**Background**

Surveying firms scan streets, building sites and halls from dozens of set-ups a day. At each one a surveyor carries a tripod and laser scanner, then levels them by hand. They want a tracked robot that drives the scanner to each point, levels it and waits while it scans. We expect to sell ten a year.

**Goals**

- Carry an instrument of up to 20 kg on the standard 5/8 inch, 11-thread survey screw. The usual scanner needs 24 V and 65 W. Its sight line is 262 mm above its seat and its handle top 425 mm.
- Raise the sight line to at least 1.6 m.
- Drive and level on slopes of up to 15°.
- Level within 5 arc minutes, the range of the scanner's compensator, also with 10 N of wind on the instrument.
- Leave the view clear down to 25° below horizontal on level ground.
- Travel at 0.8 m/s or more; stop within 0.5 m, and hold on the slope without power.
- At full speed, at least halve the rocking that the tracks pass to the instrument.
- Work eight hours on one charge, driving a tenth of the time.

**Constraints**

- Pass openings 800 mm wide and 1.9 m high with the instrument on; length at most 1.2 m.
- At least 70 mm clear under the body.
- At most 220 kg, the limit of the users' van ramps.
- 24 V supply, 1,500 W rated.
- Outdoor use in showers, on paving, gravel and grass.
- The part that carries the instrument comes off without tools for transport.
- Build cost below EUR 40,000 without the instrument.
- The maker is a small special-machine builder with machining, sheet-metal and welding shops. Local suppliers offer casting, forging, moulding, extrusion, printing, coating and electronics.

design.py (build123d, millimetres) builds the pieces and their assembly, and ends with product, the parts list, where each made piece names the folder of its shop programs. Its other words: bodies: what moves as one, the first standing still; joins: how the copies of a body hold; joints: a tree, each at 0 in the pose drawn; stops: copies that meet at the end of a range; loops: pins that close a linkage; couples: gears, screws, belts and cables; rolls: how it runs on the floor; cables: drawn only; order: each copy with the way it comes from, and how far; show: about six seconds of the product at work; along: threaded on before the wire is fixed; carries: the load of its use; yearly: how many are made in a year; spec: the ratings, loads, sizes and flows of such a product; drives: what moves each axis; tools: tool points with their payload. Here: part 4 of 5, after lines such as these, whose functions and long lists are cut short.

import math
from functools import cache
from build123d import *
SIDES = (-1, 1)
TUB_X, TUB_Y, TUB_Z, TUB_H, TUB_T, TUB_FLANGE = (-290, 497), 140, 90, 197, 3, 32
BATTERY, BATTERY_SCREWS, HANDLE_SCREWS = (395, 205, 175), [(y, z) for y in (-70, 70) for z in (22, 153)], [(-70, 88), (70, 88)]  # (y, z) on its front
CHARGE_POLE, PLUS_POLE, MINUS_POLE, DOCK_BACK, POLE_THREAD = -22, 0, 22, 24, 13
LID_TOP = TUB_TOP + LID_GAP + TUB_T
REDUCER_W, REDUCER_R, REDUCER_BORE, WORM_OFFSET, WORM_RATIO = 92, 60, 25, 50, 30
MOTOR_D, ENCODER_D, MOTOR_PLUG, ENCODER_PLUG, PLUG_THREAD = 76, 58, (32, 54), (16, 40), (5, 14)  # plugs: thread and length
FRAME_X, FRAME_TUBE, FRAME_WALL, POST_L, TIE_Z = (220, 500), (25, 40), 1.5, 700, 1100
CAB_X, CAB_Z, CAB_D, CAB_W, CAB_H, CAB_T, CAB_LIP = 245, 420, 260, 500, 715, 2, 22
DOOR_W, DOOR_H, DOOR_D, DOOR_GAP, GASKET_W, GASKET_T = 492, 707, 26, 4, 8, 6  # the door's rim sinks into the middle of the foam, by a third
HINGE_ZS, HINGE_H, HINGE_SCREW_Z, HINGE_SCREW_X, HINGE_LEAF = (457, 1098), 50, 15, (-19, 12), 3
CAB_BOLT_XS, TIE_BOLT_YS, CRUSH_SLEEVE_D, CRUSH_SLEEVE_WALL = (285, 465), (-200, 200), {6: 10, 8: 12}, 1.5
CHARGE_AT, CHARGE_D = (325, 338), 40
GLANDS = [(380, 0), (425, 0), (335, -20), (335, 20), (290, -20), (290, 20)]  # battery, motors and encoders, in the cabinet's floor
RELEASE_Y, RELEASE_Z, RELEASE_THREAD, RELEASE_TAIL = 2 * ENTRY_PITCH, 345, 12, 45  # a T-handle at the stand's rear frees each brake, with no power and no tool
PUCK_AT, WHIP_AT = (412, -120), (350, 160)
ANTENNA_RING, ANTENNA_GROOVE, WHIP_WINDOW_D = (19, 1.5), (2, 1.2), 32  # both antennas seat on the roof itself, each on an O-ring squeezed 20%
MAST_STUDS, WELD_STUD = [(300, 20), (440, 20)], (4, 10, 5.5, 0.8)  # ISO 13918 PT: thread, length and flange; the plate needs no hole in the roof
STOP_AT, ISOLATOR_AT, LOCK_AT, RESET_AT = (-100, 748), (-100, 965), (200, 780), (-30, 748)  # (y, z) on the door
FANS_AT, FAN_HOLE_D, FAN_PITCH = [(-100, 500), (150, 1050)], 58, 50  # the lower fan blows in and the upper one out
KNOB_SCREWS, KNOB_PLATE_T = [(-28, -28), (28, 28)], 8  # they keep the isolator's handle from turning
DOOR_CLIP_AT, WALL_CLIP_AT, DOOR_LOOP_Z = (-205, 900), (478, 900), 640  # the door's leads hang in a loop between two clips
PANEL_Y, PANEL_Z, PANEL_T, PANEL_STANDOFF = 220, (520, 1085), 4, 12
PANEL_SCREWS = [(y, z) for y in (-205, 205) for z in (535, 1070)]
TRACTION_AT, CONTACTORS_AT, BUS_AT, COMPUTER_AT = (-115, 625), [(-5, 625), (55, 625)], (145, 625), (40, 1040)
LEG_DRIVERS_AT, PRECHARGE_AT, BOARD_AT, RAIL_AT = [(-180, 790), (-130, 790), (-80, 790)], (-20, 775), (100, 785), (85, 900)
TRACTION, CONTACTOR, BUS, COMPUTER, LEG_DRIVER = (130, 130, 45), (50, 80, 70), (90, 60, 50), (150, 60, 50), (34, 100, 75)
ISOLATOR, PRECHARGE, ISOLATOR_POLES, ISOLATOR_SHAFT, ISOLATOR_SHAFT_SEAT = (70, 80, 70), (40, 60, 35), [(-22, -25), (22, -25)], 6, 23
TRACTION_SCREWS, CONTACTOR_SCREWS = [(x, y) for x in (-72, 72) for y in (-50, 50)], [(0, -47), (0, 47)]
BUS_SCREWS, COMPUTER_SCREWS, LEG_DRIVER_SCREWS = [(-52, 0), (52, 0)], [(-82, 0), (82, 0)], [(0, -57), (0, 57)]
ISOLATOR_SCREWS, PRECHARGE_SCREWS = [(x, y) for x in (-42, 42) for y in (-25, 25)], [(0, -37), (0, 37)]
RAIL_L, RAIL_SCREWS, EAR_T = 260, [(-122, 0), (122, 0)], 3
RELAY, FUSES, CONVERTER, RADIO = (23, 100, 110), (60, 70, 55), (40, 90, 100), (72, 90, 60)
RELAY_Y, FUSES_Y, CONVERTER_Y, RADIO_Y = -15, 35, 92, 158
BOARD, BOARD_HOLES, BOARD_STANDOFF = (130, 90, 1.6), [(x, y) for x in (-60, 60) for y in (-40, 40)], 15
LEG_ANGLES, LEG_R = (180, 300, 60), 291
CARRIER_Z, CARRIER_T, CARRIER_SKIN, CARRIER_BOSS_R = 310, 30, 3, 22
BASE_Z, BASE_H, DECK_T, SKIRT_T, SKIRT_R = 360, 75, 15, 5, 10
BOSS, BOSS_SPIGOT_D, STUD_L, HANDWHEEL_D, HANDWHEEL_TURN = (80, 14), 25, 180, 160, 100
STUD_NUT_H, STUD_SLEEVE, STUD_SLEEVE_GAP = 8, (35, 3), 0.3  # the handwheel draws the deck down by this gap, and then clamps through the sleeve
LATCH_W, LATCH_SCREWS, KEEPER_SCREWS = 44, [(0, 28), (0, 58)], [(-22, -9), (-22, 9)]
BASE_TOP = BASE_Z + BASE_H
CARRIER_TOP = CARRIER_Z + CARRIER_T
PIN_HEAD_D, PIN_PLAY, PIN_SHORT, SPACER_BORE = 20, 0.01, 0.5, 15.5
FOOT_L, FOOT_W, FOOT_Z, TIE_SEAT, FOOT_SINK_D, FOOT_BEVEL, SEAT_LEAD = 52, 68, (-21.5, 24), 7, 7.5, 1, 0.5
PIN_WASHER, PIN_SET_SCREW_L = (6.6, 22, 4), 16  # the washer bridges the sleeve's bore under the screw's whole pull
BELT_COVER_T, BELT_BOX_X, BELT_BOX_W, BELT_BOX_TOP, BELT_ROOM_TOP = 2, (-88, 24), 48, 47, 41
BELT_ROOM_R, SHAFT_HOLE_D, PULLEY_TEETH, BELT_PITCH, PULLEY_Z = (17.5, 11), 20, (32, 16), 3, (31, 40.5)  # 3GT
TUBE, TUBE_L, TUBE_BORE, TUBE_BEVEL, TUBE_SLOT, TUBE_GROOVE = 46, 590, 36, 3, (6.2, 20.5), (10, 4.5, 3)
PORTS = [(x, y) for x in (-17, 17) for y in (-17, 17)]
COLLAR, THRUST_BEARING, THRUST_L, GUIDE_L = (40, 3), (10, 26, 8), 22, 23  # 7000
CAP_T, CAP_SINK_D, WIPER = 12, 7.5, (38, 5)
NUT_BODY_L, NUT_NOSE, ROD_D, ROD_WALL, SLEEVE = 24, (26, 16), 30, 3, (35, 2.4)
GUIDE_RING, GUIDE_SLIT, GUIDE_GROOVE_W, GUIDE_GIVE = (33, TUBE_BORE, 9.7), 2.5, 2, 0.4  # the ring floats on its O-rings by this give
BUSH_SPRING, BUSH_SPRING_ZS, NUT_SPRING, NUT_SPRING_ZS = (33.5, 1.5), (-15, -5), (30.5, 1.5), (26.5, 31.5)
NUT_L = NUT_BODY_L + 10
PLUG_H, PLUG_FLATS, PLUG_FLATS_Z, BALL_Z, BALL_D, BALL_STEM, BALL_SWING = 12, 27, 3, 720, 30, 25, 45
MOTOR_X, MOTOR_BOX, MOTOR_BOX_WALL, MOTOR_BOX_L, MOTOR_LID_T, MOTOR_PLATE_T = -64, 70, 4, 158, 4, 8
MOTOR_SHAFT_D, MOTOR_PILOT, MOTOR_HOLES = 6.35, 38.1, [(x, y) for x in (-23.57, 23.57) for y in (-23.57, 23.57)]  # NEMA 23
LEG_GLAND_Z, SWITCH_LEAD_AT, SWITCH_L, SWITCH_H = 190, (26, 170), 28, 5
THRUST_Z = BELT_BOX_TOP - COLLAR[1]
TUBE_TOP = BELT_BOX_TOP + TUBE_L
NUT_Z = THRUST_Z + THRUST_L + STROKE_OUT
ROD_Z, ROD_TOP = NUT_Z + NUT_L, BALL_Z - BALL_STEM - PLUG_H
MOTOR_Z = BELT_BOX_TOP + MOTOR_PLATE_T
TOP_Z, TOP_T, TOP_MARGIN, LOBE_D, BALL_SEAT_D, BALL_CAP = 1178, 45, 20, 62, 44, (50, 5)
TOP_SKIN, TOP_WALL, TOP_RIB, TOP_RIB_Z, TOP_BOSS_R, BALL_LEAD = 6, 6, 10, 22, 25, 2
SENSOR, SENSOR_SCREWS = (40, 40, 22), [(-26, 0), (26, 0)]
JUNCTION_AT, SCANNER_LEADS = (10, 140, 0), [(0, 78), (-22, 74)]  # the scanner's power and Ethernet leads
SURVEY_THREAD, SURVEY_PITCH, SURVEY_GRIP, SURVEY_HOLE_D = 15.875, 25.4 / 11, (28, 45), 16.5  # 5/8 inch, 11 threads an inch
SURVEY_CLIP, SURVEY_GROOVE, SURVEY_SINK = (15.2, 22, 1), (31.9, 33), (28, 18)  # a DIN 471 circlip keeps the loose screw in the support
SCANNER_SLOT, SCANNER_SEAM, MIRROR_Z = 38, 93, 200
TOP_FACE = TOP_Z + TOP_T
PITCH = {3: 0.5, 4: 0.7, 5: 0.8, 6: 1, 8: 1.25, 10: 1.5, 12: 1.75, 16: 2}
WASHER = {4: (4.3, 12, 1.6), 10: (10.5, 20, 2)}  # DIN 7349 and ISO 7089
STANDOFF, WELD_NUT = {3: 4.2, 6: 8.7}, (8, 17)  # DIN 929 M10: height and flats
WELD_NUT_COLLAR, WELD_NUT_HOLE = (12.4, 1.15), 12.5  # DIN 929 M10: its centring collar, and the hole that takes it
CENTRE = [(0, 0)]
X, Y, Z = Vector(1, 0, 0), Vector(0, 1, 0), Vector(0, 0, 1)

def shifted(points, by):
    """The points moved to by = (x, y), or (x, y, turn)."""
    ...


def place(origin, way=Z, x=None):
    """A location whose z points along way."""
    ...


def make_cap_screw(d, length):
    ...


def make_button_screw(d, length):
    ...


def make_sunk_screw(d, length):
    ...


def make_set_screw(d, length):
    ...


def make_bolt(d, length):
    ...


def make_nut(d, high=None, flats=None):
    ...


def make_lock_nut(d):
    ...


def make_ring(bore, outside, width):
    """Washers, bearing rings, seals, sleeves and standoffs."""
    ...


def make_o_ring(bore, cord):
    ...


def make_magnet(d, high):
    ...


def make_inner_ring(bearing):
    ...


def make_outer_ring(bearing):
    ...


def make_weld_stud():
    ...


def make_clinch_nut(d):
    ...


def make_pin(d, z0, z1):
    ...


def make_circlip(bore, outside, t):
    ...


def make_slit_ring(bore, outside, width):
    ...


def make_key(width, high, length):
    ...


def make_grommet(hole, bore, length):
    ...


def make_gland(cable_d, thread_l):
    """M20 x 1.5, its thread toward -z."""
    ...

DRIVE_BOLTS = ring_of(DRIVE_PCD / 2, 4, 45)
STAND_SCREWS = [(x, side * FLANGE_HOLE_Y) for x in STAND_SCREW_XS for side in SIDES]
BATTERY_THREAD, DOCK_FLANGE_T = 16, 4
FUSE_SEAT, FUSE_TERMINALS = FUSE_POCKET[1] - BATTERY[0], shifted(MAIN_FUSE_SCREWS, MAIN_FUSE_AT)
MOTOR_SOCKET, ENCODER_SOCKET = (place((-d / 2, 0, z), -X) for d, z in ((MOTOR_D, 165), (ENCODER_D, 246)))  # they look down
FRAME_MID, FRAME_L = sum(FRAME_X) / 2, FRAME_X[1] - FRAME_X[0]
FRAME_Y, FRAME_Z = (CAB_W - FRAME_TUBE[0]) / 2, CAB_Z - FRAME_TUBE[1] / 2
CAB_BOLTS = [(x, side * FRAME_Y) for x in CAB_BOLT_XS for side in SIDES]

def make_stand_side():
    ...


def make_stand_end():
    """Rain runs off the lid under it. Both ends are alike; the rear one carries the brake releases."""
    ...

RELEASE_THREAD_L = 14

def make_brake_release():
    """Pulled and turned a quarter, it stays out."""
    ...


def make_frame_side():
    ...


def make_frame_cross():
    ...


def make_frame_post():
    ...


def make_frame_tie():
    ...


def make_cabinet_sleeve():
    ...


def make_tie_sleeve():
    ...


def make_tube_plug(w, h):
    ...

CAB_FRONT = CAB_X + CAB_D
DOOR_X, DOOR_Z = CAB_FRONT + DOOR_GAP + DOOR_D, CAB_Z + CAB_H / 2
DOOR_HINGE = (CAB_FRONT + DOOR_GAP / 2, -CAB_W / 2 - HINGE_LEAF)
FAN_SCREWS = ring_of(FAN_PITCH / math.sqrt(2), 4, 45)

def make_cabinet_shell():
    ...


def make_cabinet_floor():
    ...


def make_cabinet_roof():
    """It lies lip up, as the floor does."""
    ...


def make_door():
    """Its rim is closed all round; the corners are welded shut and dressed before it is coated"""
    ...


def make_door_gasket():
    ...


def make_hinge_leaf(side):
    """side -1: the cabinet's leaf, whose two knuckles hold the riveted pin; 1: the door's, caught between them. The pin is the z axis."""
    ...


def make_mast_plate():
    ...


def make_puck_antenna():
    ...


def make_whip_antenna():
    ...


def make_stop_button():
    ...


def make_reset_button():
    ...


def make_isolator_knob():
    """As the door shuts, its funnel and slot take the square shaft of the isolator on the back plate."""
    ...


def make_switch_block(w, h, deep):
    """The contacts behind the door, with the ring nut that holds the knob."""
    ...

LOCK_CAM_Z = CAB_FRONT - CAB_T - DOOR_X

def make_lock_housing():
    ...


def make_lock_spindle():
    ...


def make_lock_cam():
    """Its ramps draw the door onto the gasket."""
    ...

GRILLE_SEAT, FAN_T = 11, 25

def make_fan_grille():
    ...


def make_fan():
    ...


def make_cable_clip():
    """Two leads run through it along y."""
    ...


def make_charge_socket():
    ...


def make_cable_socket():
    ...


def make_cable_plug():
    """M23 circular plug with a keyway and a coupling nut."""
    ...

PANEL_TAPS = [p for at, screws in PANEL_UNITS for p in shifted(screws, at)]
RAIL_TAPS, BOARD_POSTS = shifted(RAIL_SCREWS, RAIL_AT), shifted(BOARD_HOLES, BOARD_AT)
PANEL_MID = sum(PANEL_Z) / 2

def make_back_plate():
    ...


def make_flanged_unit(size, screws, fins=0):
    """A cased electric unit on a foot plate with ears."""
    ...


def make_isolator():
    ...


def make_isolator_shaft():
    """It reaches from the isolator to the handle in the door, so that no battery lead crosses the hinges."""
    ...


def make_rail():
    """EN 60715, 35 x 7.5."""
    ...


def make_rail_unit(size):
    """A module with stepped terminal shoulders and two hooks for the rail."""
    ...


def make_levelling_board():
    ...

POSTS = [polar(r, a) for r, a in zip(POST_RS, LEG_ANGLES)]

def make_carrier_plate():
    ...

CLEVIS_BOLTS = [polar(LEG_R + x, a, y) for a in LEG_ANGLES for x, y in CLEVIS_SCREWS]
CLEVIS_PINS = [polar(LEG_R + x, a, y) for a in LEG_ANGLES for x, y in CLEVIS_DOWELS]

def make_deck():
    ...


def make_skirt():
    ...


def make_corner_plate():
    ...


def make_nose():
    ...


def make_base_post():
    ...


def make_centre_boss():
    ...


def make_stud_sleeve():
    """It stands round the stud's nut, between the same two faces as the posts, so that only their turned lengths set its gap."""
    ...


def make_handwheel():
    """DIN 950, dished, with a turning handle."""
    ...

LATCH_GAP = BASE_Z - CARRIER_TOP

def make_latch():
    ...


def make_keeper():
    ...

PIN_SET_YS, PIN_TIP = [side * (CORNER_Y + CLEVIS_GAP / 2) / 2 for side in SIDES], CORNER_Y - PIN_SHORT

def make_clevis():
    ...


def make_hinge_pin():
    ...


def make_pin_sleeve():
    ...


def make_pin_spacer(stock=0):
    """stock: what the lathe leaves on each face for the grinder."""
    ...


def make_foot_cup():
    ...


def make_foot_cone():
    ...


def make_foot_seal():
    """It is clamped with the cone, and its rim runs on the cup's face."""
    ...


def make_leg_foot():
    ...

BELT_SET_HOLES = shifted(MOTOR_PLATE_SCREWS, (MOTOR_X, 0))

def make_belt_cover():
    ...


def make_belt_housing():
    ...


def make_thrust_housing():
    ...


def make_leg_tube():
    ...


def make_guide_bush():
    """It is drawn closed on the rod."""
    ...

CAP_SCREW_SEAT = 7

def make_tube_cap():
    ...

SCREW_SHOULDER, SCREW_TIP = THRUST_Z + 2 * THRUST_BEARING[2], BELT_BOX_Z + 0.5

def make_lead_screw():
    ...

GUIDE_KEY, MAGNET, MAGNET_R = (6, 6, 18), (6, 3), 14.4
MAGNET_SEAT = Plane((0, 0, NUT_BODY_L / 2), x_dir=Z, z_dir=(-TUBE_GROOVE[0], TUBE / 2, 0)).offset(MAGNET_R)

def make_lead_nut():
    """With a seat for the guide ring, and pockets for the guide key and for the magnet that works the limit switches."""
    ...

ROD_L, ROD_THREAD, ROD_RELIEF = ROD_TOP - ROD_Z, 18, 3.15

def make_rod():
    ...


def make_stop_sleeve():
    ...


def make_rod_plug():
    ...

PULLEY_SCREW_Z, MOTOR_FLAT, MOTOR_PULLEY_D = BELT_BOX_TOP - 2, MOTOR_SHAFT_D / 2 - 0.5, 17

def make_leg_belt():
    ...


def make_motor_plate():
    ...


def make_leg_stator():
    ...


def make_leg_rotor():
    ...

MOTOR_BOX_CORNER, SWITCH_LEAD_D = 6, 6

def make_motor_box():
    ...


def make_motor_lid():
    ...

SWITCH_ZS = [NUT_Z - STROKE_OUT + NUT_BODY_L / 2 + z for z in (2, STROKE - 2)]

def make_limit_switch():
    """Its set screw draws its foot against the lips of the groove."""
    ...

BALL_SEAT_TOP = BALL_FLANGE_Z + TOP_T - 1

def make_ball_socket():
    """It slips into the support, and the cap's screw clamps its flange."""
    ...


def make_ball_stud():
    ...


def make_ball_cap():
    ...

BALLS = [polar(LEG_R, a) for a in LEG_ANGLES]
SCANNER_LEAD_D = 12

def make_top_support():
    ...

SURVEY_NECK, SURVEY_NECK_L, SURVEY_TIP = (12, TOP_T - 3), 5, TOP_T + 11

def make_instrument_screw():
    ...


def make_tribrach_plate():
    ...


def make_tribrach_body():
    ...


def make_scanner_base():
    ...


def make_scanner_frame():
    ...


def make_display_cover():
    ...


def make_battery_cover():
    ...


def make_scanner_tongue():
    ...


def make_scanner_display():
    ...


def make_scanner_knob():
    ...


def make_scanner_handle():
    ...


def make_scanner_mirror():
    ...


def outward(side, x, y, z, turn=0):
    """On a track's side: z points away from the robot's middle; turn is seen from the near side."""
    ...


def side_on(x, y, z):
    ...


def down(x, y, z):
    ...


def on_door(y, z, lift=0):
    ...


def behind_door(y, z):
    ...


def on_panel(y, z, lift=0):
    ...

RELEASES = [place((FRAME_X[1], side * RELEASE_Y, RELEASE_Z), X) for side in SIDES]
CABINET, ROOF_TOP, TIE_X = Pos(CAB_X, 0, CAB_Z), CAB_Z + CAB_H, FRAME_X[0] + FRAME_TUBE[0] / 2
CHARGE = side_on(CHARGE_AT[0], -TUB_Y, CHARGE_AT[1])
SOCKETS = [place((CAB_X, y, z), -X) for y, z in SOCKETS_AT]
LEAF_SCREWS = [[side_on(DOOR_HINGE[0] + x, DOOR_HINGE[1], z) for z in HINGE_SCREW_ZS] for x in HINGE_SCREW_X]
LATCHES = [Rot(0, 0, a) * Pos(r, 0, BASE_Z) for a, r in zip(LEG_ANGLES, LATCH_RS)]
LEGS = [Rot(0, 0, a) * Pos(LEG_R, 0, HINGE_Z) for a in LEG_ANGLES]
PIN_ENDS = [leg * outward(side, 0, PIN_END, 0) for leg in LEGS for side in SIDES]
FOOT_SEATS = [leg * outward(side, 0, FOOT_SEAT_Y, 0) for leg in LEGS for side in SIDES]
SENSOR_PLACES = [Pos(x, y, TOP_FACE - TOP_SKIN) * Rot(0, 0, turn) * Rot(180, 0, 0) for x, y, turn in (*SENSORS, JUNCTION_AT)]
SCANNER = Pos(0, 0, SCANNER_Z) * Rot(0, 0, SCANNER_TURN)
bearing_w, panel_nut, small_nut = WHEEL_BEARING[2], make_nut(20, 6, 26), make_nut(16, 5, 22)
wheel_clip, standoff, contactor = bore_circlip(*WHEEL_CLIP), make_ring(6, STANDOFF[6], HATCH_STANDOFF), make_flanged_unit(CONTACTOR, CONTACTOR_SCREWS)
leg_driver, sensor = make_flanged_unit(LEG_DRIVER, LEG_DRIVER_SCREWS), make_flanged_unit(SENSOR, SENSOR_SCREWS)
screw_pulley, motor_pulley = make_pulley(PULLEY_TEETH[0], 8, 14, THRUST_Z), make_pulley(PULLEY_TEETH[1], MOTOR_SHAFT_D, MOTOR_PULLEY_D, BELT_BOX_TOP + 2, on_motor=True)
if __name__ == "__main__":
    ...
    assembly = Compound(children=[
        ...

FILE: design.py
        Pos(FRAME_MID, TUB_Y, LID_TOP) * make_stand_side(),  # Stand side-1
        *[place((x, 0, LID_TOP), X) * make_stand_end() for x in (FRAME_X[0], FRAME_X[1] - TUB_T)],  # Stand end
        *[at * make_brake_release() for at in RELEASES],  # Brake release
        *[at * down(0, 0, -TUB_T) * make_nut(RELEASE_THREAD, 5, 17) for at in RELEASES],  # Release nut
        *[Pos(x, y, LID_TOP + TUB_T) * make_button_screw(6, 16) for x, y in STAND_SCREWS],  # Stand screw
        *[Pos(FRAME_MID, s * FRAME_Y, FRAME_Z) * make_frame_side() for s in SIDES],  # Frame side
        *[Pos(FRAME_MID + s * (FRAME_L - FRAME_TUBE[0]) / 2, 0, FRAME_Z) * Rot(0, 0, 90) * make_frame_cross() for s in SIDES],  # Frame cross
        *[Pos(TIE_X, s * FRAME_Y, CAB_Z) * make_frame_post() for s in SIDES],  # Frame post
        place((TIE_X, 0, TIE_Z), X) * make_frame_tie(),  # Frame tie-1
        *[place((x, s * FRAME_Y, FRAME_Z), way * X) * make_tube_plug(*FRAME_TUBE) for x, way in zip(FRAME_X, SIDES) for s in SIDES],  # Frame plug
        *[Pos(TIE_X, s * FRAME_Y, CAB_Z + POST_L) * make_tube_plug(FRAME_TUBE[0], FRAME_TUBE[0]) for s in SIDES],  # Post plug
        CHARGE * make_charge_socket(),  # Charge socket-1
        CHARGE * Pos(0, 0, -TUB_T - 7) * make_nut(CHARGE_D, 7, 50),  # Charge socket nut-1
        CABINET * make_cabinet_shell(),  # Cabinet shell-1
        CABINET * make_cabinet_floor(),  # Cabinet floor-1
        down(CAB_X, 0, ROOF_TOP) * make_cabinet_roof(),  # Cabinet roof-1
        *[Pos(x, y, CAB_Z + CAB_T) * make_cap_screw(8, 55) for x, y in CAB_BOLTS],  # Cabinet bolt
        *[down(x, y, CAB_Z - FRAME_TUBE[1]) * make_lock_nut(8) for x, y in CAB_BOLTS],  # Cabinet nut
        *[Pos(x, y, CAB_Z - FRAME_TUBE[1]) * make_cabinet_sleeve() for x, y in CAB_BOLTS],  # Cabinet sleeve
        *[place((FRAME_X[0], y, TIE_Z), X) * make_tie_sleeve() for y in TIE_BOLT_YS],  # Tie sleeve
        *[place((FRAME_X[0], y, TIE_Z), -X) * make_bolt(6, 35) for y in TIE_BOLT_YS],  # Tie bolt
        *[place((CAB_X + CAB_T, y, TIE_Z), X) * make_lock_nut(6) for y in TIE_BOLT_YS],  # Tie nut
        *[down(x, y, CAB_Z) * make_gland(12, 11) for x, y in GLANDS],  # Floor gland
        *[Pos(x, y, CAB_Z + CAB_T) * panel_nut for x, y in GLANDS],  # Gland nut
        *[at * make_cable_socket() for at in SOCKETS],  # Cable socket
        *[at * Pos(0, 0, -CAB_T - 6) * panel_nut for at in SOCKETS],  # Socket nut
        *[at * make_cable_plug() for at in SOCKETS],  # Cable plug
        Pos(CAB_X, 0, ROOF_TOP) * make_mast_plate(),  # Antenna plate-1
        *[Pos(x, y, ROOF_TOP) * make_weld_stud() for x, y in MAST_STUDS],  # Roof stud
        *[Pos(x, y, ROOF_TOP + CAB_T) * make_ring(*WASHER[4]) for x, y in MAST_STUDS],  # Antenna plate washer
        *[Pos(x, y, ROOF_TOP + CAB_T + WASHER[4][2]) * make_lock_nut(4) for x, y in MAST_STUDS],  # Antenna plate nut
        Pos(*PUCK_AT, ROOF_TOP) * make_puck_antenna(),  # Satellite antenna-1
        Pos(*WHIP_AT, ROOF_TOP) * make_whip_antenna(),  # Whip antenna-1
        *[Pos(*at, ROOF_TOP + ANTENNA_GROOVE[1] / 2) * make_o_ring(*ANTENNA_RING) for at in (PUCK_AT, WHIP_AT)],  # Antenna ring
        *[down(*at, ROOF_TOP - CAB_T) * small_nut for at in (PUCK_AT, WHIP_AT)],  # Antenna nut
        place((CAB_FRONT, 0, DOOR_Z), X) * make_door_gasket(),  # Door gasket-1
        on_door(0, DOOR_Z) * make_door(),  # Door-1
        *[Pos(*DOOR_HINGE, z) * make_hinge_leaf(-1) for z in HINGE_ZS],  # Hinge fixed leaf
        *[Pos(*DOOR_HINGE, z) * make_hinge_leaf(1) for z in HINGE_ZS],  # Hinge door leaf
        *[at * make_sunk_screw(4, 8) for at in LEAF_SCREWS[0]],  # Hinge screw
        *[at * make_sunk_screw(4, 12) for at in LEAF_SCREWS[1]],  # Door screw
        *[at * down(0, 0, DOOR_HINGE[1] + w / 2 - CAB_T) * make_clinch_nut(4) for leaf, w in zip(LEAF_SCREWS, (CAB_W, DOOR_W)) for at in leaf],  # Hinge clinch nut
        on_door(*STOP_AT) * make_stop_button(),  # Stop button-1
        behind_door(*STOP_AT) * make_switch_block(34, 42, 45),  # Stop contacts-1
        on_door(*RESET_AT) * make_reset_button(),  # Reset button-1
        behind_door(*RESET_AT) * make_switch_block(34, 42, 45),  # Reset contacts-1
        on_door(*ISOLATOR_AT) * make_isolator_knob(),  # Isolator knob-1
        *[on_door(y, z, KNOB_PLATE_T) * make_sunk_screw(4, 16) for y, z in shifted(KNOB_SCREWS, ISOLATOR_AT)],  # Knob screw
        *[behind_door(y, z) * make_clinch_nut(4) for y, z in shifted(KNOB_SCREWS, ISOLATOR_AT)],  # Knob clinch nut
        *[at * make_cable_clip() for at in (behind_door(*DOOR_CLIP_AT), place((WALL_CLIP_AT[0], CAB_T - CAB_W / 2, WALL_CLIP_AT[1]), Y))],  # Cable clip
        on_door(*LOCK_AT) * make_lock_housing(),  # Lock housing-1
        on_door(*LOCK_AT) * make_lock_spindle(),  # Lock spindle-1
        behind_door(*LOCK_AT) * make_nut(22, 5, 27),  # Lock nut-1
        on_door(*LOCK_AT, LOCK_CAM_Z) * make_lock_cam(),  # Lock cam-1
        on_door(*LOCK_AT, LOCK_CAM_Z - 4) * Rot(180, 0, 0) * make_button_screw(5, 10),  # Cam screw-1
        *[on_door(*at) * make_fan_grille() for at in FANS_AT],  # Fan grille
        *[behind_door(*at) * turn * make_fan() for at, turn in zip(FANS_AT, (Pos(), down(0, 0, FAN_T)))],  # Fan
        *[on_door(y, z, GRILLE_SEAT) * make_cap_screw(4, 45) for at in FANS_AT for y, z in shifted(FAN_SCREWS, at)],  # Fan screw
        *[behind_door(y, z) * Pos(0, 0, FAN_T) * make_lock_nut(4) for at in FANS_AT for y, z in shifted(FAN_SCREWS, at)],  # Fan nut
        *[place((CAB_X, y, z), X) * make_ring(6, STANDOFF[6], PANEL_STANDOFF) for y, z in PANEL_SCREWS],  # Panel standoff
        on_panel(0, PANEL_MID) * make_back_plate(),  # Back plate-1
        *[on_panel(y, z) * make_button_screw(6, 12) for y, z in PANEL_SCREWS],  # Back plate screw
        on_panel(*TRACTION_AT) * make_flanged_unit(TRACTION, TRACTION_SCREWS, 9),  # Traction driver-1
        on_panel(*ISOLATOR_AT) * make_isolator(),  # Isolator-1
        on_panel(*ISOLATOR_AT) * make_isolator_shaft(),  # Isolator shaft-1
        *[on_panel(*at) * contactor for at in CONTACTORS_AT],  # Contactor
        on_panel(*PRECHARGE_AT) * make_flanged_unit(PRECHARGE, PRECHARGE_SCREWS, 3),  # Precharge module-1
        on_panel(*BUS_AT) * make_flanged_unit(BUS, BUS_SCREWS, 1),  # Distribution block-1
        on_panel(*COMPUTER_AT) * make_flanged_unit(COMPUTER, COMPUTER_SCREWS, 11),  # Navigation computer-1
        *[on_panel(*at) * leg_driver for at in LEG_DRIVERS_AT],  # Leg driver
        *[on_panel(y, z, EAR_T) * make_button_screw(4, 8) for y, z in PANEL_TAPS],  # Unit screw
        on_panel(*RAIL_AT) * make_rail(),  # Rail-1
        *[on_panel(y, z, 1) * make_button_screw(4, 6) for y, z in RAIL_TAPS],  # Rail screw
        on_panel(RELAY_Y, RAIL_AT[1]) * make_rail_unit(RELAY),  # Safety relay-1
        on_panel(FUSES_Y, RAIL_AT[1]) * make_rail_unit(FUSES),  # Fuse terminals-1
        on_panel(CONVERTER_Y, RAIL_AT[1]) * make_rail_unit(CONVERTER),  # Scanner supply-1
        on_panel(RADIO_Y, RAIL_AT[1]) * make_rail_unit(RADIO),  # Radio receiver-1
        *[on_panel(y, z, -PANEL_T) * make_ring(3, STANDOFF[3], BOARD_STANDOFF) for y, z in BOARD_POSTS],  # Board standoff
        on_panel(*BOARD_AT, BOARD_STANDOFF - PANEL_T) * make_levelling_board(),  # Levelling board-1
        *[on_panel(y, z, BOARD_STANDOFF - PANEL_T + BOARD[2]) * make_cap_screw(3, 6) for y, z in BOARD_POSTS],  # Board screw
        Pos(0, 0, CARRIER_Z) * make_carrier_plate(),  # Carrier plate-1
        Pos(0, 0, CARRIER_Z + 2 + STUD_L) * make_pin(16, -STUD_L, 0),  # Stud-1
        Pos(0, 0, CARRIER_TOP) * make_nut(16, STUD_NUT_H),  # Stud nut-1
        Pos(0, 0, CARRIER_TOP) * make_stud_sleeve(),  # Stud sleeve-1
        *[at * make_keeper() for at in LATCHES],  # Keeper
        *[at * Pos(x, y, 3 - LATCH_GAP) * make_button_screw(4, 10) for at in LATCHES for x, y in KEEPER_SCREWS],  # Keeper screw
        Pos(0, 0, BASE_TOP) * make_deck(),  # Deck-1
        *[Rot(0, 0, a + 60) * Pos(0, 0, BASE_Z) * make_skirt() for a in LEG_ANGLES],  # Skirt
        *[at * place((0, 0, 0), X) * make_corner_plate() for at in LATCHES[1:]],  # Corner plate
        Rot(0, 0, LEG_ANGLES[0]) * Pos(0, 0, BASE_Z) * make_nose(),  # Nose-1
        *[Pos(x, y, CARRIER_TOP) * make_base_post() for x, y in POSTS],  # Base post
        *[Pos(x, y, BASE_TOP) * make_sunk_screw(10, 35) for x, y in POSTS],  # Post screw
        Pos(0, 0, BASE_TOP) * make_centre_boss(),  # Centre boss-1
        Pos(0, 0, BASE_TOP + BOSS[1]) * Rot(0, 0, HANDWHEEL_TURN) * make_handwheel(),  # Handwheel-1
        *[at * make_latch() for at in LATCHES],  # Latch
        *[at * place((2, y, z), X) * make_button_screw(4, 8) for at in LATCHES for y, z in LATCH_SCREWS],  # Latch screw
        *[leg * make_clevis() for leg in LEGS],  # Clevis
        *[Pos(x, y, BASE_TOP - DECK_T + 1) * make_pin(6, 0, 20) for x, y in CLEVIS_PINS],  # Clevis dowel
        *[down(x, y, BASE_TOP - DECK_T) * make_cap_screw(6, 25) for x, y in CLEVIS_BOLTS],  # Clevis screw
        *[leg * side_on(0, 0, 0) * make_hinge_pin() for leg in LEGS],  # Hinge pin
        *[leg * side_on(0, 0, 0) * make_pin_sleeve() for leg in LEGS],  # Pin sleeve
        *[leg * side_on(0, 0, 0) * make_pin_spacer() for leg in LEGS],  # Pin spacer
        *[leg * place((PIN_PLAY - PIN_HEAD_D / 2 - PIN_SET_SCREW_L, y, 0), -X) * make_set_screw(6, PIN_SET_SCREW_L) for leg in LEGS for y in PIN_SET_YS],  # Pin set screw
        *[at * make_ring(*PIN_WASHER) for at in PIN_ENDS],  # Pin washer
        *[at * Pos(0, 0, PIN_WASHER[2]) * make_button_screw(6, 12) for at in PIN_ENDS],  # Pin screw
        *[leg * make_leg_foot() for leg in LEGS],  # Leg foot
        *[at * make_foot_cup() for at in FOOT_SEATS],  # Foot bearing outer
        *[at * make_foot_cone() for at in FOOT_SEATS],  # Foot bearing inner
        *[at * make_foot_seal() for at in FOOT_SEATS],  # Foot seal
        *[leg * down(x, y, TIE_SEAT) * make_cap_screw(4, 50) for leg in LEGS for x, y in PORTS],  # Foot screw
        *[leg * Pos(0, 0, FOOT_Z[1]) * make_belt_cover() for leg in LEGS],  # Belt cover
        *[leg * make_belt_housing() for leg in LEGS],  # Belt housing
        *[leg * down(x, y, FOOT_Z[1]) * make_cap_screw(4, 30) for leg in LEGS for x, y in BELT_SET_HOLES],  # Belt cover screw
        *[leg * Pos(0, 0, THRUST_Z) * make_thrust_housing() for leg in LEGS],  # Thrust housing
        *[leg * Pos(0, 0, THRUST_Z + k * THRUST_BEARING[2]) * make_outer_ring(THRUST_BEARING) for leg in LEGS for k in range(2)],  # Thrust bearing outer
        *[leg * Pos(0, 0, THRUST_Z + k * THRUST_BEARING[2]) * make_inner_ring(THRUST_BEARING) for leg in LEGS for k in range(2)],  # Thrust bearing inner
        *[leg * make_lead_screw() for leg in LEGS],  # Lead screw
        *[leg * screw_pulley for leg in LEGS],  # Screw pulley
        *[leg * down(0, 0, PULLEY_Z[0]) * make_nut(8, 4) for leg in LEGS],  # Pulley nut
        *[leg * Pos(0, 0, PULLEY_Z[0] + 0.25) * make_leg_belt() for leg in LEGS],  # Leg belt

        *[leg * Pos(MOTOR_X, 0) * motor_pulley for leg in LEGS],  # Motor pulley
        *[leg * place((MOTOR_X + MOTOR_FLAT + 5, 0, PULLEY_SCREW_Z), X) * make_set_screw(3, 5) for leg in LEGS],  # Pulley screw
        *[leg * Pos(MOTOR_X, 0, BELT_BOX_TOP) * make_motor_plate() for leg in LEGS],  # Motor plate
        *[leg * Pos(MOTOR_X, 0, MOTOR_Z) * make_leg_stator() for leg in LEGS],  # Leg motor stator
        *[leg * Pos(MOTOR_X, 0, MOTOR_Z) * make_leg_rotor() for leg in LEGS],  # Leg motor rotor
        *[leg * Pos(MOTOR_X + x, y, MOTOR_Z + 5) * make_cap_screw(4, 12) for leg in LEGS for x, y in MOTOR_HOLES],  # Motor screw
        *[leg * Pos(MOTOR_X, 0, BELT_BOX_TOP) * make_motor_box() for leg in LEGS],  # Motor box
        *[leg * Pos(MOTOR_X, 0, BELT_BOX_TOP + MOTOR_BOX_L) * make_motor_lid() for leg in LEGS],  # Motor lid
        *[leg * outward(s, MOTOR_X, MOTOR_BOX / 2, BELT_BOX_TOP + MOTOR_PLATE_T / 2) * make_button_screw(3, 10) for leg in LEGS for s in SIDES],  # Motor box screw
        *[leg * place((MOTOR_X - MOTOR_BOX / 2, 0, LEG_GLAND_Z), -X) * make_gland(9, 8) for leg in LEGS],  # Leg gland
        *[leg * place((MOTOR_X + MOTOR_BOX / 2, *SWITCH_LEAD_AT), X) * make_grommet(SWITCH_LEAD_D, 4.6, MOTOR_BOX_WALL) for leg in LEGS],  # Leg grommet
        *[leg * Pos(0, 0, BELT_BOX_TOP) * make_leg_tube() for leg in LEGS],  # Leg tube
        *[leg * Pos(-TUBE_GROOVE[0], TUBE / 2, z) * make_limit_switch() for leg in LEGS for z in SWITCH_ZS],  # Limit switch
        *[leg * place((-TUBE_GROOVE[0], TUBE / 2 + SWITCH_H, z), Y) * make_set_screw(3, 8) for leg in LEGS for z in SWITCH_ZS],  # Switch screw
        *[leg * Pos(0, 0, TUBE_TOP) * make_guide_bush() for leg in LEGS],  # Guide bush
        *[leg * Pos(0, 0, TUBE_TOP + z) * make_o_ring(*BUSH_SPRING) for leg in LEGS for z in BUSH_SPRING_ZS],  # Bush ring
        *[leg * Pos(0, 0, TUBE_TOP) * make_tube_cap() for leg in LEGS],  # Tube cap
        *[leg * Pos(x, y, TUBE_TOP + CAP_SCREW_SEAT) * make_cap_screw(4, 16) for leg in LEGS for x, y in PORTS],  # Tube cap screw
        *[leg * Pos(0, 0, TUBE_TOP + CAP_T - WIPER[1]) * make_ring(ROD_D, *WIPER) for leg in LEGS],  # Wiper
        *[leg * Pos(0, 0, NUT_Z) * make_lead_nut() for leg in LEGS],  # Lead nut
        *[leg * Pos(0, 0, NUT_Z + z) * make_o_ring(*NUT_SPRING) for leg in LEGS for z in NUT_SPRING_ZS],  # Nut ring
        *[leg * Pos(0, 0, NUT_Z + NUT_BODY_L) * make_slit_ring(*GUIDE_RING) for leg in LEGS],  # Guide ring
        *[leg * Pos(TUBE_SLOT[1] - 0.3 - GUIDE_KEY[1], 0, NUT_Z + NUT_BODY_L / 2) * make_key(*GUIDE_KEY) for leg in LEGS],  # Guide key
        *[leg * Pos(0, 0, NUT_Z) * MAGNET_SEAT.location * make_magnet(*MAGNET) for leg in LEGS],  # Switch magnet
        *[leg * Pos(0, 0, ROD_Z) * make_rod() for leg in LEGS],  # Rod
        *[leg * Pos(0, 0, ROD_Z) * make_stop_sleeve() for leg in LEGS],  # Stop sleeve
        *[leg * Pos(0, 0, ROD_TOP) * make_rod_plug() for leg in LEGS],  # Rod plug
        *[leg * Pos(0, 0, BALL_Z) * make_ball_stud() for leg in LEGS],  # Ball stud
        *[leg * Pos(0, 0, BALL_Z) * make_ball_socket() for leg in LEGS],  # Ball socket
        Pos(0, 0, TOP_Z) * make_top_support(),  # Top support-1
        *[Pos(x, y, TOP_FACE) * make_grommet(SCANNER_LEAD_D, 5.4, TOP_SKIN) for x, y in SCANNER_LEADS],  # Support grommet
        *[Pos(x, y, TOP_FACE) * make_ball_cap() for x, y in BALLS],  # Ball cap
        *[Pos(x, y, TOP_FACE + BALL_CAP[1]) * make_sunk_screw(6, 20) for x, y in BALLS],  # Ball cap screw
        *[at * sensor for at in SENSOR_PLACES[:2]],  # Coarse inclinometer
        *[at * sensor for at in SENSOR_PLACES[2:4]],  # Fine inclinometer
        SENSOR_PLACES[4] * sensor,  # Junction box-1
        *[at * Pos(x, y, EAR_T) * make_button_screw(4, 8) for at in SENSOR_PLACES for x, y in SENSOR_SCREWS],  # Sensor screw
        Pos(0, 0, TOP_Z) * make_instrument_screw(),  # Instrument screw-1
        Pos(0, 0, TOP_Z + SURVEY_GROOVE[0]) * make_circlip(*SURVEY_CLIP),  # Instrument circlip-1
        Pos(0, 0, TOP_FACE) * make_tribrach_plate(),  # Tribrach plate-1
        Pos(0, 0, TOP_FACE + 22) * make_tribrach_body(),  # Tribrach body-1
        SCANNER * make_scanner_base(),  # Scanner base-1
        SCANNER * make_scanner_frame(),  # Scanner frame-1
        SCANNER * make_display_cover(),  # Scanner display cover-1
        SCANNER * Rot(0, 0, 180) * make_battery_cover(),  # Scanner battery cover-1
        *[SCANNER * Rot(0, 0, a) * make_scanner_tongue() for a in (0, 180)],  # Scanner tongue
        *[SCANNER * Rot(0, 0, a) * make_scanner_knob() for a in (0, 180)],  # Scanner knob
        SCANNER * make_scanner_display(),  # Scanner display-1
        SCANNER * make_scanner_handle(),  # Scanner handle-1
        SCANNER * place((0, 0, MIRROR_Z), Y) * make_scanner_mirror(),  # Scanner mirror-1
    ])


# ======== The product
def of(k, name, per=1):
    """The copies of a piece in the k-th unit (from 1) that has per of them."""
    return [f"{name}-{(k - 1) * per + j + 1}" for j in range(per)]


def every(name, count=1):
    return of(1, name, count)


def made(name, material, finish, **more):
    return {name: {"folder": name.lower().replace(" ", "_"), "material": material, "finish": finish, **more}}


def bought(name, sold_as, finish=None, grams=None, material=None, **more):
    given = {"bought": sold_as, "finish": finish, "grams": grams, "material": material, **more}
    return {name: {key: value for key, value in given.items() if value is not None}}


def thread(d, z0, z1, at=CENTRE, male=False, pitch=None):
    return [{"male": male, "d": d, "pitch": pitch or PITCH[d], "from": [x, y, z0], "to": [x, y, z1]} for x, y in at]


def socket_thread(d, at):
    start, end = (list((at * Pos(0, 0, z)).position) for z in (3, PLUG_THREAD[1]))
    return [{"male": True, "d": d, "pitch": 1, "from": start, "to": end}]


def put(copies, way=None, travel=None, **more):
    step = {"put": [copies] if isinstance(copies, str) else copies, **more}
    return {**step, "from": list(way), "travel": travel} if way else step


def along(copies, *moves):
    return put(copies, path=[list(move) for move in moves])


def group(name, steps, way, travel):
    return [{"group": name, "steps": steps}, put("@" + name, way, travel)]


def joined(these, those, how):
    those = those * len(these) if len(those) == 1 else those
    return [[a, b, how] for a, b in zip(these, those)]


STEEL, S355, C45, STAINLESS = "mild steel S235", "structural steel S355", "steel C45", "stainless steel 304"
ALU, ALU_SHEET, ALU_PROFILE, ACETAL = "aluminium 6061-T6", "aluminium 5052-H32", "aluminium 6063-T6", "acetal (POM)"
BLACK, WHEEL_GREY, WHITE, BRIGHT, ZINC = "#1b1b1d paint", "#2c2d2f paint", "#e4e5e6 paint", "aluminium", "zinc steel"
DARK, GREY, PALE, RED = "black plastic", "#8d9193 plastic", "#d9dad6 plastic", "#d2321e plastic"
GEAR_MOTOR = "worm gearbox 30:1 with brushless motor 24 V 600 W 3000 rpm, thermistor, spring brake 1 N m with a monitored cable release, 1024-line encoder and two sockets"
STEPPER = "closed-loop stepper motor NEMA 23, 24 V 3 A 1.2 N m, with encoder"
SCREW_SET = "lead screw Tr16x4 with bronze nut, screw end and nut machined to order by its maker"
LASER_SCANNER = "terrestrial laser scanner 24 V 65 W with pan and mirror servo motors, on its tribrach"
BALL_JOINT, DOOR_HINGES, DOOR_LOCK = "preloaded axial ball joint 30, M12, 45 degrees", "cabinet hinge 50 with riveted pin", "quarter-turn cabinet lock 22"
ANGULAR, BIG_BEARING = "angular-contact ball bearing 7000, 10 x 26 x 8", "sealed ball bearing 6206, 30 x 62 x 16"
SEALED_6204, TAPERED_30202 = "sealed ball bearing 6204-2RS, 20 x 47 x 14", "tapered roller bearing 30202, 15 x 35 x 11.75"
LOAD_RING, BEARING_STEEL = "load ring 55 x 19 of a fail-safe mount, high-damping butyl 40 Shore A, bonded on its steel sleeve", "bearing steel 100Cr6"

# Cut edges that a hand meets are broken 0.3 before the coat: small pieces are tumbled, plates chamfered, and the blanks of tub, cabinet shell, door and skirts brushed
pieces = {
    **made("Tub", STEEL, BLACK), **made("Tub front", STEEL, BLACK), **made("Tub rear", STEEL, BLACK), **made("Tub lid", ALU_SHEET, BLACK),
    **made("Drive doubler", STEEL, BLACK), **made("Battery hatch", ALU_SHEET, BLACK), **made("Drive hatch", ALU_SHEET, BLACK), **made("Tub tie", STEEL, BLACK),
    **made("Battery guide", STEEL, BLACK), **made("Battery stop", STEEL, BLACK), **made("Lid spacer", ALU_SHEET, BLACK),
    **made("Lid gasket", "foam", "black rubber"), **made("Battery gasket", "foam", "black rubber"), **made("Drive gasket", "foam", "black rubber"),
    **made("Outrigger", STEEL, BLACK), **made("Outrigger pad", STEEL, BLACK), **made("Track beam", STEEL, BLACK), **made("Roller housing", S355, BLACK), **made("Fork plate", STEEL, BLACK),
    **made("Fork cheek", STEEL, BLACK), **made("Fork cheek mirrored", STEEL, BLACK), **made("Fork lip", STEEL, BLACK), **made("Slider", ALU, BRIGHT), **made("Crosshead", ALU, BLACK),
    **made("Roller axle", C45, ZINC), **made("Roller wheel", ALU, WHEEL_GREY), **made("Hub cap", ACETAL, "#2c2d2f plastic"),
    **made("Idler disc", STEEL, WHEEL_GREY), **made("Idler hub", S355, WHEEL_GREY), **made("Idler axle", C45, ZINC), **made("Seal track", STAINLESS, "stainless steel"),
    **made("Drive housing", ALU, BLACK), **made("Drive shaft", "alloy steel 42CrMo4", ZINC), **made("Seal sleeve", STAINLESS, "stainless steel"),
    **made("Sprocket", "alloy steel 42CrMo4", WHEEL_GREY), **made("End washer", C45, ZINC),
    **made("Stand side", STEEL, BLACK), **made("Socket side", STEEL, BLACK), **made("Stand end", STEEL, BLACK), **made("Frame side", STEEL, BLACK),
    **made("Frame cross", STEEL, BLACK), **made("Frame post", STEEL, BLACK), **made("Frame tie", STEEL, BLACK),
    **made("Cabinet sleeve", STEEL, ZINC), **made("Tie sleeve", STEEL, ZINC),
    **made("Cabinet shell", ALU_SHEET, WHITE), **made("Cabinet floor", ALU_SHEET, WHITE), **made("Cabinet roof", ALU_SHEET, WHITE), **made("Door", ALU_SHEET, WHITE),
    **made("Door gasket", "foam", "black rubber"), **made("Antenna plate", ALU_SHEET, BRIGHT), **made("Back plate", ALU_SHEET, BRIGHT),
    **made("Levelling board", "FR4", "green plastic"),
    **made("Carrier plate", ALU, BRIGHT, threads=thread(16, CARRIER_T, 0)), **made("Deck", ALU_SHEET, BRIGHT), **made("Skirt", ALU_SHEET, BRIGHT), **made("Corner plate", ALU_SHEET, BRIGHT),
    **made("Nose", ALU_SHEET, BRIGHT), **made("Base post", ALU, BRIGHT), **made("Centre boss", ALU, BRIGHT), **made("Stud sleeve", ALU_PROFILE, BRIGHT),
    **made("Clevis", ALU, BRIGHT), **made("Hinge pin", STAINLESS, "stainless steel"), **made("Pin sleeve", STAINLESS, "stainless steel"),
    **made("Pin spacer", STAINLESS, "stainless steel"), **made("Leg foot", ALU, BRIGHT), **made("Belt cover", ALU_SHEET, BRIGHT),
    **made("Belt housing", ALU, BRIGHT), **made("Thrust housing", ALU, BRIGHT), **made("Motor plate", ALU, BRIGHT), **made("Motor box", ALU_PROFILE, "#9a9ea1 paint"),
    **made("Motor lid", ALU_SHEET, "#9a9ea1 paint"), **made("Leg tube", ALU_PROFILE, BRIGHT), **made("Guide bush", ACETAL, PALE), **made("Tube cap", ALU, BRIGHT),
    **made("Rod", STAINLESS, "stainless steel", threads=thread(NUT_NOSE[0], 0, ROD_THREAD, pitch=1.5) + thread(NUT_NOSE[0], ROD_L, ROD_L - ROD_THREAD, pitch=1.5)),
    **made("Rod plug", STAINLESS, "stainless steel", threads=thread(NUT_NOSE[0], -ROD_RELIEF, -NUT_NOSE[1], male=True, pitch=1.5) + thread(12, PLUG_H, -NUT_NOSE[1])),
    **made("Stop sleeve", ALU_PROFILE, BRIGHT), **made("Top support", ALU, BRIGHT), **made("Ball cap", ALU, BLACK),
    **made("Instrument screw", STAINLESS, "stainless steel", threads=thread(SURVEY_THREAD, SURVEY_NECK[1], SURVEY_TIP, male=True, pitch=SURVEY_PITCH)),
    **bought("Track", "rubber track 180 x 60 x 35 with steel cords and cores", "#353432 rubber", 10000, "rubber NR"),
    **bought("Roller bearing outer", SEALED_6204, "steel", 76, BEARING_STEEL), **bought("Roller bearing inner", SEALED_6204, "steel", 30, BEARING_STEEL),
    **bought("Idler bearing outer", SEALED_6204, "steel", 76, BEARING_STEEL), **bought("Idler bearing inner", SEALED_6204, "steel", 30, BEARING_STEEL),
    **bought("Wheel seal", "double-lip shaft seal DIN 3760 AS 28 x 47 x 7, packed with grease", "black rubber", 13, "rubber NBR"),
    **bought("Drive circlip", "internal circlip DIN 472 62 x 2", "blackened steel", 11, "spring steel", flexible=True),
    **bought("Instrument circlip", "external circlip DIN 471 16 x 1", "stainless steel", 1, "stainless spring steel 301", flexible=True),
    **bought("Roller circlip", "internal circlip DIN 472 47 x 1.75", "blackened steel", 7, "spring steel", flexible=True),
    **bought("Idler circlip", "internal circlip DIN 472 47 x 1.75", "blackened steel", 7, "spring steel", flexible=True),
    **bought("Drive bearing outer", BIG_BEARING, "steel", 140, BEARING_STEEL), **bought("Drive bearing inner", BIG_BEARING, "steel", 60, BEARING_STEEL),
    **bought("Thrust bearing outer", ANGULAR, "steel", 13, BEARING_STEEL), **bought("Thrust bearing inner", ANGULAR, "steel", 6, BEARING_STEEL),
    **bought("Shaft seal", "double-lip shaft seal DIN 3760 AS 40 x 55 x 7", "black rubber", 12, "rubber NBR"),
    **bought("Reducer key", "parallel key DIN 6885 A 8 x 7 x 50", "steel", 21, C45), **bought("Sprocket key", "parallel key DIN 6885 A 8 x 7 x 20", "steel", 8, C45),
    **bought("Reducer case", GEAR_MOTOR, "#4a5560 paint", 2100, "aluminium A380",
             threads=[t for side in SIDES for t in thread(10, side * REDUCER_W / 2, side * (REDUCER_W / 2 - 21), DRIVE_BOLTS)]),
    **bought("Worm wheel", GEAR_MOTOR, "bronze", 1100, "phosphor bronze"), **bought("Track motor rotor", GEAR_MOTOR, "steel", 1150, C45),
    **bought("Track motor stator", GEAR_MOTOR, BLACK, 1900, "electrical steel M270-35A", threads=socket_thread(MOTOR_PLUG[0], MOTOR_SOCKET)),
    **bought("Track brake", GEAR_MOTOR, ZINC, 700, STEEL), **bought("Track encoder", GEAR_MOTOR, DARK, 80, "PA6-GF30", threads=socket_thread(ENCODER_PLUG[0], ENCODER_SOCKET)),
    **bought("Motor plug", "keyed cable plug M32, 3 poles, 60 A", DARK, 70, "PA6-GF30", threads=thread(MOTOR_PLUG[0], *PLUG_THREAD, pitch=1)),
    **bought("Encoder plug", "keyed cable plug M16, 14 poles, 3 A", DARK, 20, "PA6-GF30", threads=thread(ENCODER_PLUG[0], *PLUG_THREAD, pitch=1)),
    **bought("Battery", "slide-in LiFePO4 battery pack 25.6 V 80 Ah with protection board, thermistor, fuse holder, guide pins and a touch-proof drawer plug with fused charging poles",
             "#27425f plastic", 17000, "ABS V0",
             threads=[{"male": False, "d": d, "pitch": PITCH[d], "from": [x, *at], "to": [x + BATTERY_THREAD, *at]}
                      for d, x, places in ((6, -BATTERY[0], BATTERY_SCREWS + HANDLE_SCREWS), (5, FUSE_SEAT, FUSE_TERMINALS)) for at in places]),
    **bought("Battery socket", "floating blind-mate drawer socket 48 V, two poles 150 A and two charging poles 30 A", DARK, 140, "PA6-GF30 V0"),
    **bought("Battery handle", "bridge handle, holes 140 apart", DARK, 75, "PA6-GF30"),
    **bought("Main fuse", "bolt-down MIDI strip fuse 125 A 58 V, M5", RED, 5, "PA6-GF30 V0"), **bought("Hatch plug", "ribbed rubber blanking plug for a 56 hole", "black rubber", 5, "rubber EPDM"),
    **bought("Control fuse", "terminal fuse 10 A 58 V on a copper bar, with cap", RED, 50, "PA6-GF30 V0"),
    **bought("Damper", LOAD_RING, "black rubber", 52, "rubber"), **bought("Damper sleeve", LOAD_RING, ZINC, 32, STEEL),
    **bought("Rebound ring", "rebound ring 40 x 11 of a fail-safe mount, high-damping butyl 40 Shore A", "black rubber", 13, "rubber"),
    **bought("Snubbing washer", "snubbing washer 10.5 x 50 x 3", ZINC, 44, STEEL), **bought("Damper cap", "ribbed rubber blanking plug for a 56 hole", "#c4c6c8 rubber", 5, "rubber EPDM"),
    **bought("Damper nut", "weld nut DIN 929 M10", BLACK, 10, STEEL, threads=thread(10, -WELD_NUT_COLLAR[1], WELD_NUT[0])),
    **bought("Frame plug", "ribbed tube plug 40 x 25", DARK, 5, "LDPE"), **bought("Post plug", "ribbed tube plug 25 x 25", DARK, 3, "LDPE"),
    **bought("Charge socket", "sealed charging socket 29 V 25 A, IP67, with screw cap and potted lead", DARK, 90, "PA6-GF30 V0", threads=thread(CHARGE_D, 0, -25, male=True, pitch=1.5)),
    **bought("Charge socket nut", "panel nut M40 x 1.5", DARK, 8, "PA6", threads=thread(CHARGE_D, 0, 7, pitch=1.5)),
    **bought("Floor gland", "cable gland M20 x 1.5 for 6 to 12", DARK, 12, "PA6", threads=thread(20, 0, -11, male=True, pitch=1.5)),
    **bought("Cable entry", "split cable entry frame size 24, IP66, with gasket and ten grommets, one of them blind", DARK, 150, "PA6-GF30"),
    **bought("Brake release", "twist-lock T-handle M12 x 1 with a 5 mm Bowden cable", DARK, 110, STAINLESS, threads=thread(RELEASE_THREAD, 0, -RELEASE_THREAD_L, male=True, pitch=1)),
    **bought("Release nut", "panel nut M12 x 1", "stainless steel", 5, STAINLESS, threads=thread(RELEASE_THREAD, 0, 5, pitch=1)),
    **bought("Leg gland", "cable gland M20 x 1.5 for 6 to 10", PALE, 12, "PA6", threads=thread(20, 0, -8, male=True, pitch=1.5)),
    **bought("Gland nut", "panel nut M20 x 1.5", DARK, 3, "PA6", threads=thread(20, 0, 6, pitch=1.5)),
    **bought("Socket nut", "panel nut M20 x 1.5", DARK, 3, "PA6", threads=thread(20, 0, 6, pitch=1.5)),
    **bought("Cable socket", "keyed panel socket M23, 16 poles, 8 A", "nickel", 45, "brass CW617N", threads=thread(20, 0, -14, male=True, pitch=1.5) + thread(23, 3, 14, male=True, pitch=1)),
    **bought("Cable plug", "keyed cable plug M23, 16 poles, 8 A", DARK, 70, "PA6-GF30", threads=thread(23, 5, 14, pitch=1)),
    **bought("Satellite antenna", "GNSS puck antenna 92, M16 stud", DARK, 180, "ASA", threads=thread(16, 0, -12, male=True, pitch=1.5)),
    **bought("Whip antenna", "stub antenna 2.4 GHz, M16 stud", DARK, 25, "ASA", threads=thread(16, 0, -12, male=True, pitch=1.5)),
    **bought("Roof stud", "weld stud ISO 13918 PT M4 x 10", BRIGHT, 0.4, ALU_SHEET, threads=thread(WELD_STUD[0], WELD_STUD[3], WELD_STUD[1], male=True)),
    **bought("Antenna ring", "ORING 19x1.5"), **bought("Antenna nut", "panel nut M16 x 1.5", "nickel", 7, "brass CW617N", threads=thread(16, 0, 5, pitch=1.5)),
    **bought("Hinge fixed leaf", DOOR_HINGES, WHITE, 30, "zinc"), **bought("Hinge door leaf", DOOR_HINGES, WHITE, 40, "zinc"),
    **bought("Stop button", "emergency stop mushroom head 40, twist to release", RED, 35, "PA6", threads=thread(22, 0, -14, male=True, pitch=1)),
    **bought("Stop contacts", "contact block, two break contacts 24 V 3 A, with ring nut", "#e2c21c plastic", 40, "PA6 V0", threads=thread(22, 0, 14, pitch=1)),
    **bought("Reset button", "flush push button 22, blue", "#2456a8 plastic", 15, "PA6", threads=thread(22, 0, -14, male=True, pitch=1)),
    **bought("Reset contacts", "contact block, one make contact 24 V 3 A, with ring nut", GREY, 30, "PA6 V0", threads=thread(22, 0, 14, pitch=1)),
    **bought("Isolator knob", "lockable door-coupling handle 72 for isolator", "#d8541e plastic", 70, "PA6"),
    **bought("Isolator shaft", "square shaft 6 x 250 for a door-coupling handle", ZINC, 70, STEEL), **bought("Cable clip", "self-adhesive clip for two 5 mm leads", PALE, 3, "PA6"),
    **bought("Isolator", "battery isolator switch 48 V 125 A, base mounted", GREY, 330, "PA6-GF30 V0", threads=thread(8, ISOLATOR[2], ISOLATOR[2] - POLE_THREAD, ISOLATOR_POLES[1:])),
    **bought("Lock housing", DOOR_LOCK, "chrome", 55, "zinc", threads=thread(22, 0, -20, male=True, pitch=1.5)),
    **bought("Lock spindle", DOOR_LOCK, "chrome", 25, "zinc", threads=thread(5, LOCK_CAM_Z - 3.5, LOCK_CAM_Z + 10)),
    **bought("Lock nut", "panel nut M22 x 1.5", ZINC, 10, STEEL, threads=thread(22, 0, 5, pitch=1.5)), **bought("Lock cam", "lock cam 38 with square hole 8", ZINC, 26, STEEL),
    **bought("Fan grille", "louvred filter grille 74 for a 60 fan", "#e4e5e6 plastic", 35, "ASA"),
    **bought("Fan", "fan 60 x 25, 24 V 2 W", DARK, 60, "PBT-GF30 V0"),
    **bought("Traction driver", "dual brushless motor driver 24 V 2 x 60 A with safe torque off, separately fed brake outputs and CAN", "#23262b paint", 650, ALU),
    **bought("Contactor", "DC contactor 150 A with mirror contact, coil 24 V 4 W", DARK, 430, "PA6-GF30 V0"),
    **bought("Precharge module", "precharge module 24 V with 10 ohm 25 W resistor and contactor output", "#b08d3c paint", 90, ALU),
    **bought("Distribution block", "two-pole distribution block 160 A with branch fuses", GREY, 320, "PA6 V0"),
    **bought("Navigation computer", "fanless computer 24 V 15 W with GNSS receiver, CAN, RS-485 and Ethernet", "#555a60 paint", 600, ALU),
    **bought("Leg driver", "closed-loop stepper driver 24 V 5 A with ready output and divided encoder output", "#23262b paint", 280, ALU),
    **bought("Rail", "top-hat rail EN 60715 35 x 7.5 x 260", ZINC, 88, "galvanised steel DX51D"),
    **bought("Safety relay", "two-channel safety relay 24 V 2 W with monitored reset and four safety contacts, rail clip", "#e2c21c plastic", 190, "PA6 V0"),
    **bought("Fuse terminals", "fuse terminal block, six ways 24 V 10 A, rail clip", GREY, 130, "PA6 V0"),
    **bought("Scanner supply", "isolated DC converter 24 V to 24 V 100 W, rail clip", "#b9bcbe plastic", 380, "PA6 V0"),
    **bought("Radio receiver", "radio control receiver 24 V 3 W with stop contacts, rail clip", "#d87a1e plastic", 220, "PA6 V0"),
    **bought("Handwheel", "spoked handwheel DIN 950 160, M16, with handle", BLACK, 550, "aluminium A356", threads=thread(16, 0, 36)),
    **bought("Latch", "adjustable over-centre toggle latch 44 x 80", ZINC, 110, STEEL), **bought("Keeper", "keeper for toggle latch 44", ZINC, 35, STEEL),
    **bought("Roller washer", "heavy washer DIN 7349 13 x 30 x 6", ZINC, 27, STEEL), **bought("Idler shim", "slotted shim 35 x 35 x 1, slot 11", "stainless steel", 8, STAINLESS),
    **bought("Hub cap ring", "ORING 41x1.8"), **bought("Bush ring", "ORING 33.5x1.5"), **bought("Nut ring", "ORING 30.5x1.5"), **bought("Switch magnet", "MAGNET 6x3"),
    **bought("Leg grommet", "rubber grommet for a 6 hole", "black rubber", 0.2, "rubber EPDM"), **bought("Support grommet", "rubber grommet for a 12 hole", "black rubber", 1, "rubber EPDM"),
    **bought("Pin washer", "thick washer 6.6 x 22 x 4", "stainless steel", 11, STAINLESS), **bought("Antenna plate washer", "heavy washer DIN 7349 4.3 x 12 x 1.6", ZINC, 1.2, STEEL),
    **bought("Foot bearing outer", TAPERED_30202, "steel", 22, BEARING_STEEL), **bought("Foot bearing inner", TAPERED_30202, "steel", 33, BEARING_STEEL),
    **bought("Foot seal", "Nilos ring 30202 AV", ZINC, 2, STEEL),
    **bought("Guide ring", "slit guide ring 33 x 36 x 9.7", PALE, 2, ACETAL, flexible=True),
    **bought("Lead screw", SCREW_SET, "steel", 450, C45, threads=thread(8, SCREW_TIP, PULLEY_Z[0] + 2, male=True)),
    **bought("Lead nut", SCREW_SET, "bronze", 240, "phosphor bronze", threads=thread(NUT_NOSE[0], NUT_L, NUT_L + NUT_NOSE[1], male=True, pitch=1.5)),
    **bought("Guide key", "brass parallel key DIN 6885 A 6 x 6 x 18", "brass", 5, "brass C360"),
    **bought("Screw pulley", "timing pulley 3GT 32 teeth, 8 bore with flat", BRIGHT, 17, ALU),
    **bought("Motor pulley", "flanged timing pulley 3GT 16 teeth, 6.35 bore with flat", BRIGHT, 8, ALU,
             threads=[{"male": False, "d": 3, "pitch": PITCH[3], "from": [MOTOR_PULLEY_D / 2, 0, PULLEY_SCREW_Z], "to": [MOTOR_FLAT, 0, PULLEY_SCREW_Z]}]),
    **bought("Leg belt", "toothed belt 3GT 201 x 9", "black rubber", 5, "rubber CR"),
    **bought("Leg motor stator", STEPPER, BLACK, 850, "electrical steel M270-35A"), **bought("Leg motor rotor", STEPPER, "steel", 300, C45),
    **bought("Limit switch", "reed limit switch 24 V 0.1 A, normally closed, for a 4.5 T-groove", PALE, 6, "PA6-GF30",
             threads=[{"male": False, "d": 3, "pitch": PITCH[3], "from": [0, SWITCH_H, 0], "to": [0, 0, 0]}]),
    **bought("Wiper", "metal-cased rod wiper 30 x 38 x 5", "black rubber", 4, "rubber NBR"),
    **bought("Ball stud", BALL_JOINT, "chrome", 140, "alloy steel 42CrMo4", threads=thread(12, -BALL_STEM, -BALL_STEM - 20, male=True)),
    **bought("Ball socket", BALL_JOINT, BRIGHT, 190, ALU, threads=thread(6, BALL_SEAT_TOP, BALL_SEAT_TOP - 19)),
    **bought("Coarse inclinometer", "inclinometer 30 degrees, 24 V 0.3 W, RS-485", "#2b4f86 paint", 70, ALU),
    **bought("Fine inclinometer", "inclinometer 5 degrees, 24 V 0.3 W, RS-485", "#2b4f86 paint", 70, ALU),
    **bought("Junction box", "junction box, six ways, 24 V 4 A, RS-485 and Ethernet", DARK, 50, "PA6-GF30"),
    **bought("Tribrach plate", LASER_SCANNER, "#2a2d2b paint", 280, "aluminium A380", threads=thread(SURVEY_THREAD, 0, 13, pitch=SURVEY_PITCH)),
    **bought("Tribrach body", LASER_SCANNER, "#4d6b45 paint", 500, "aluminium A380"), **bought("Scanner base", LASER_SCANNER, "#4c5052 paint", 1000, "aluminium A380"),
    **bought("Scanner frame", LASER_SCANNER, "#45494b paint", 5200, "aluminium A380"), **bought("Scanner mirror", LASER_SCANNER, "#0d0e12 paint", 450, ALU),
    **bought("Scanner display cover", LASER_SCANNER, "#dcdeda paint", 2600, "aluminium A380"), **bought("Scanner battery cover", LASER_SCANNER, "#dcdeda paint", 2600, "aluminium A380"),
    **bought("Scanner tongue", LASER_SCANNER, "#55585a plastic", 10, "PC-ABS"), **bought("Scanner knob", LASER_SCANNER, DARK, 3, "PC-ABS"),
    **bought("Scanner display", LASER_SCANNER, "#141712 plastic", 20, "PC"), **bought("Scanner handle", LASER_SCANNER, "#55595c paint", 300, "aluminium A380"),
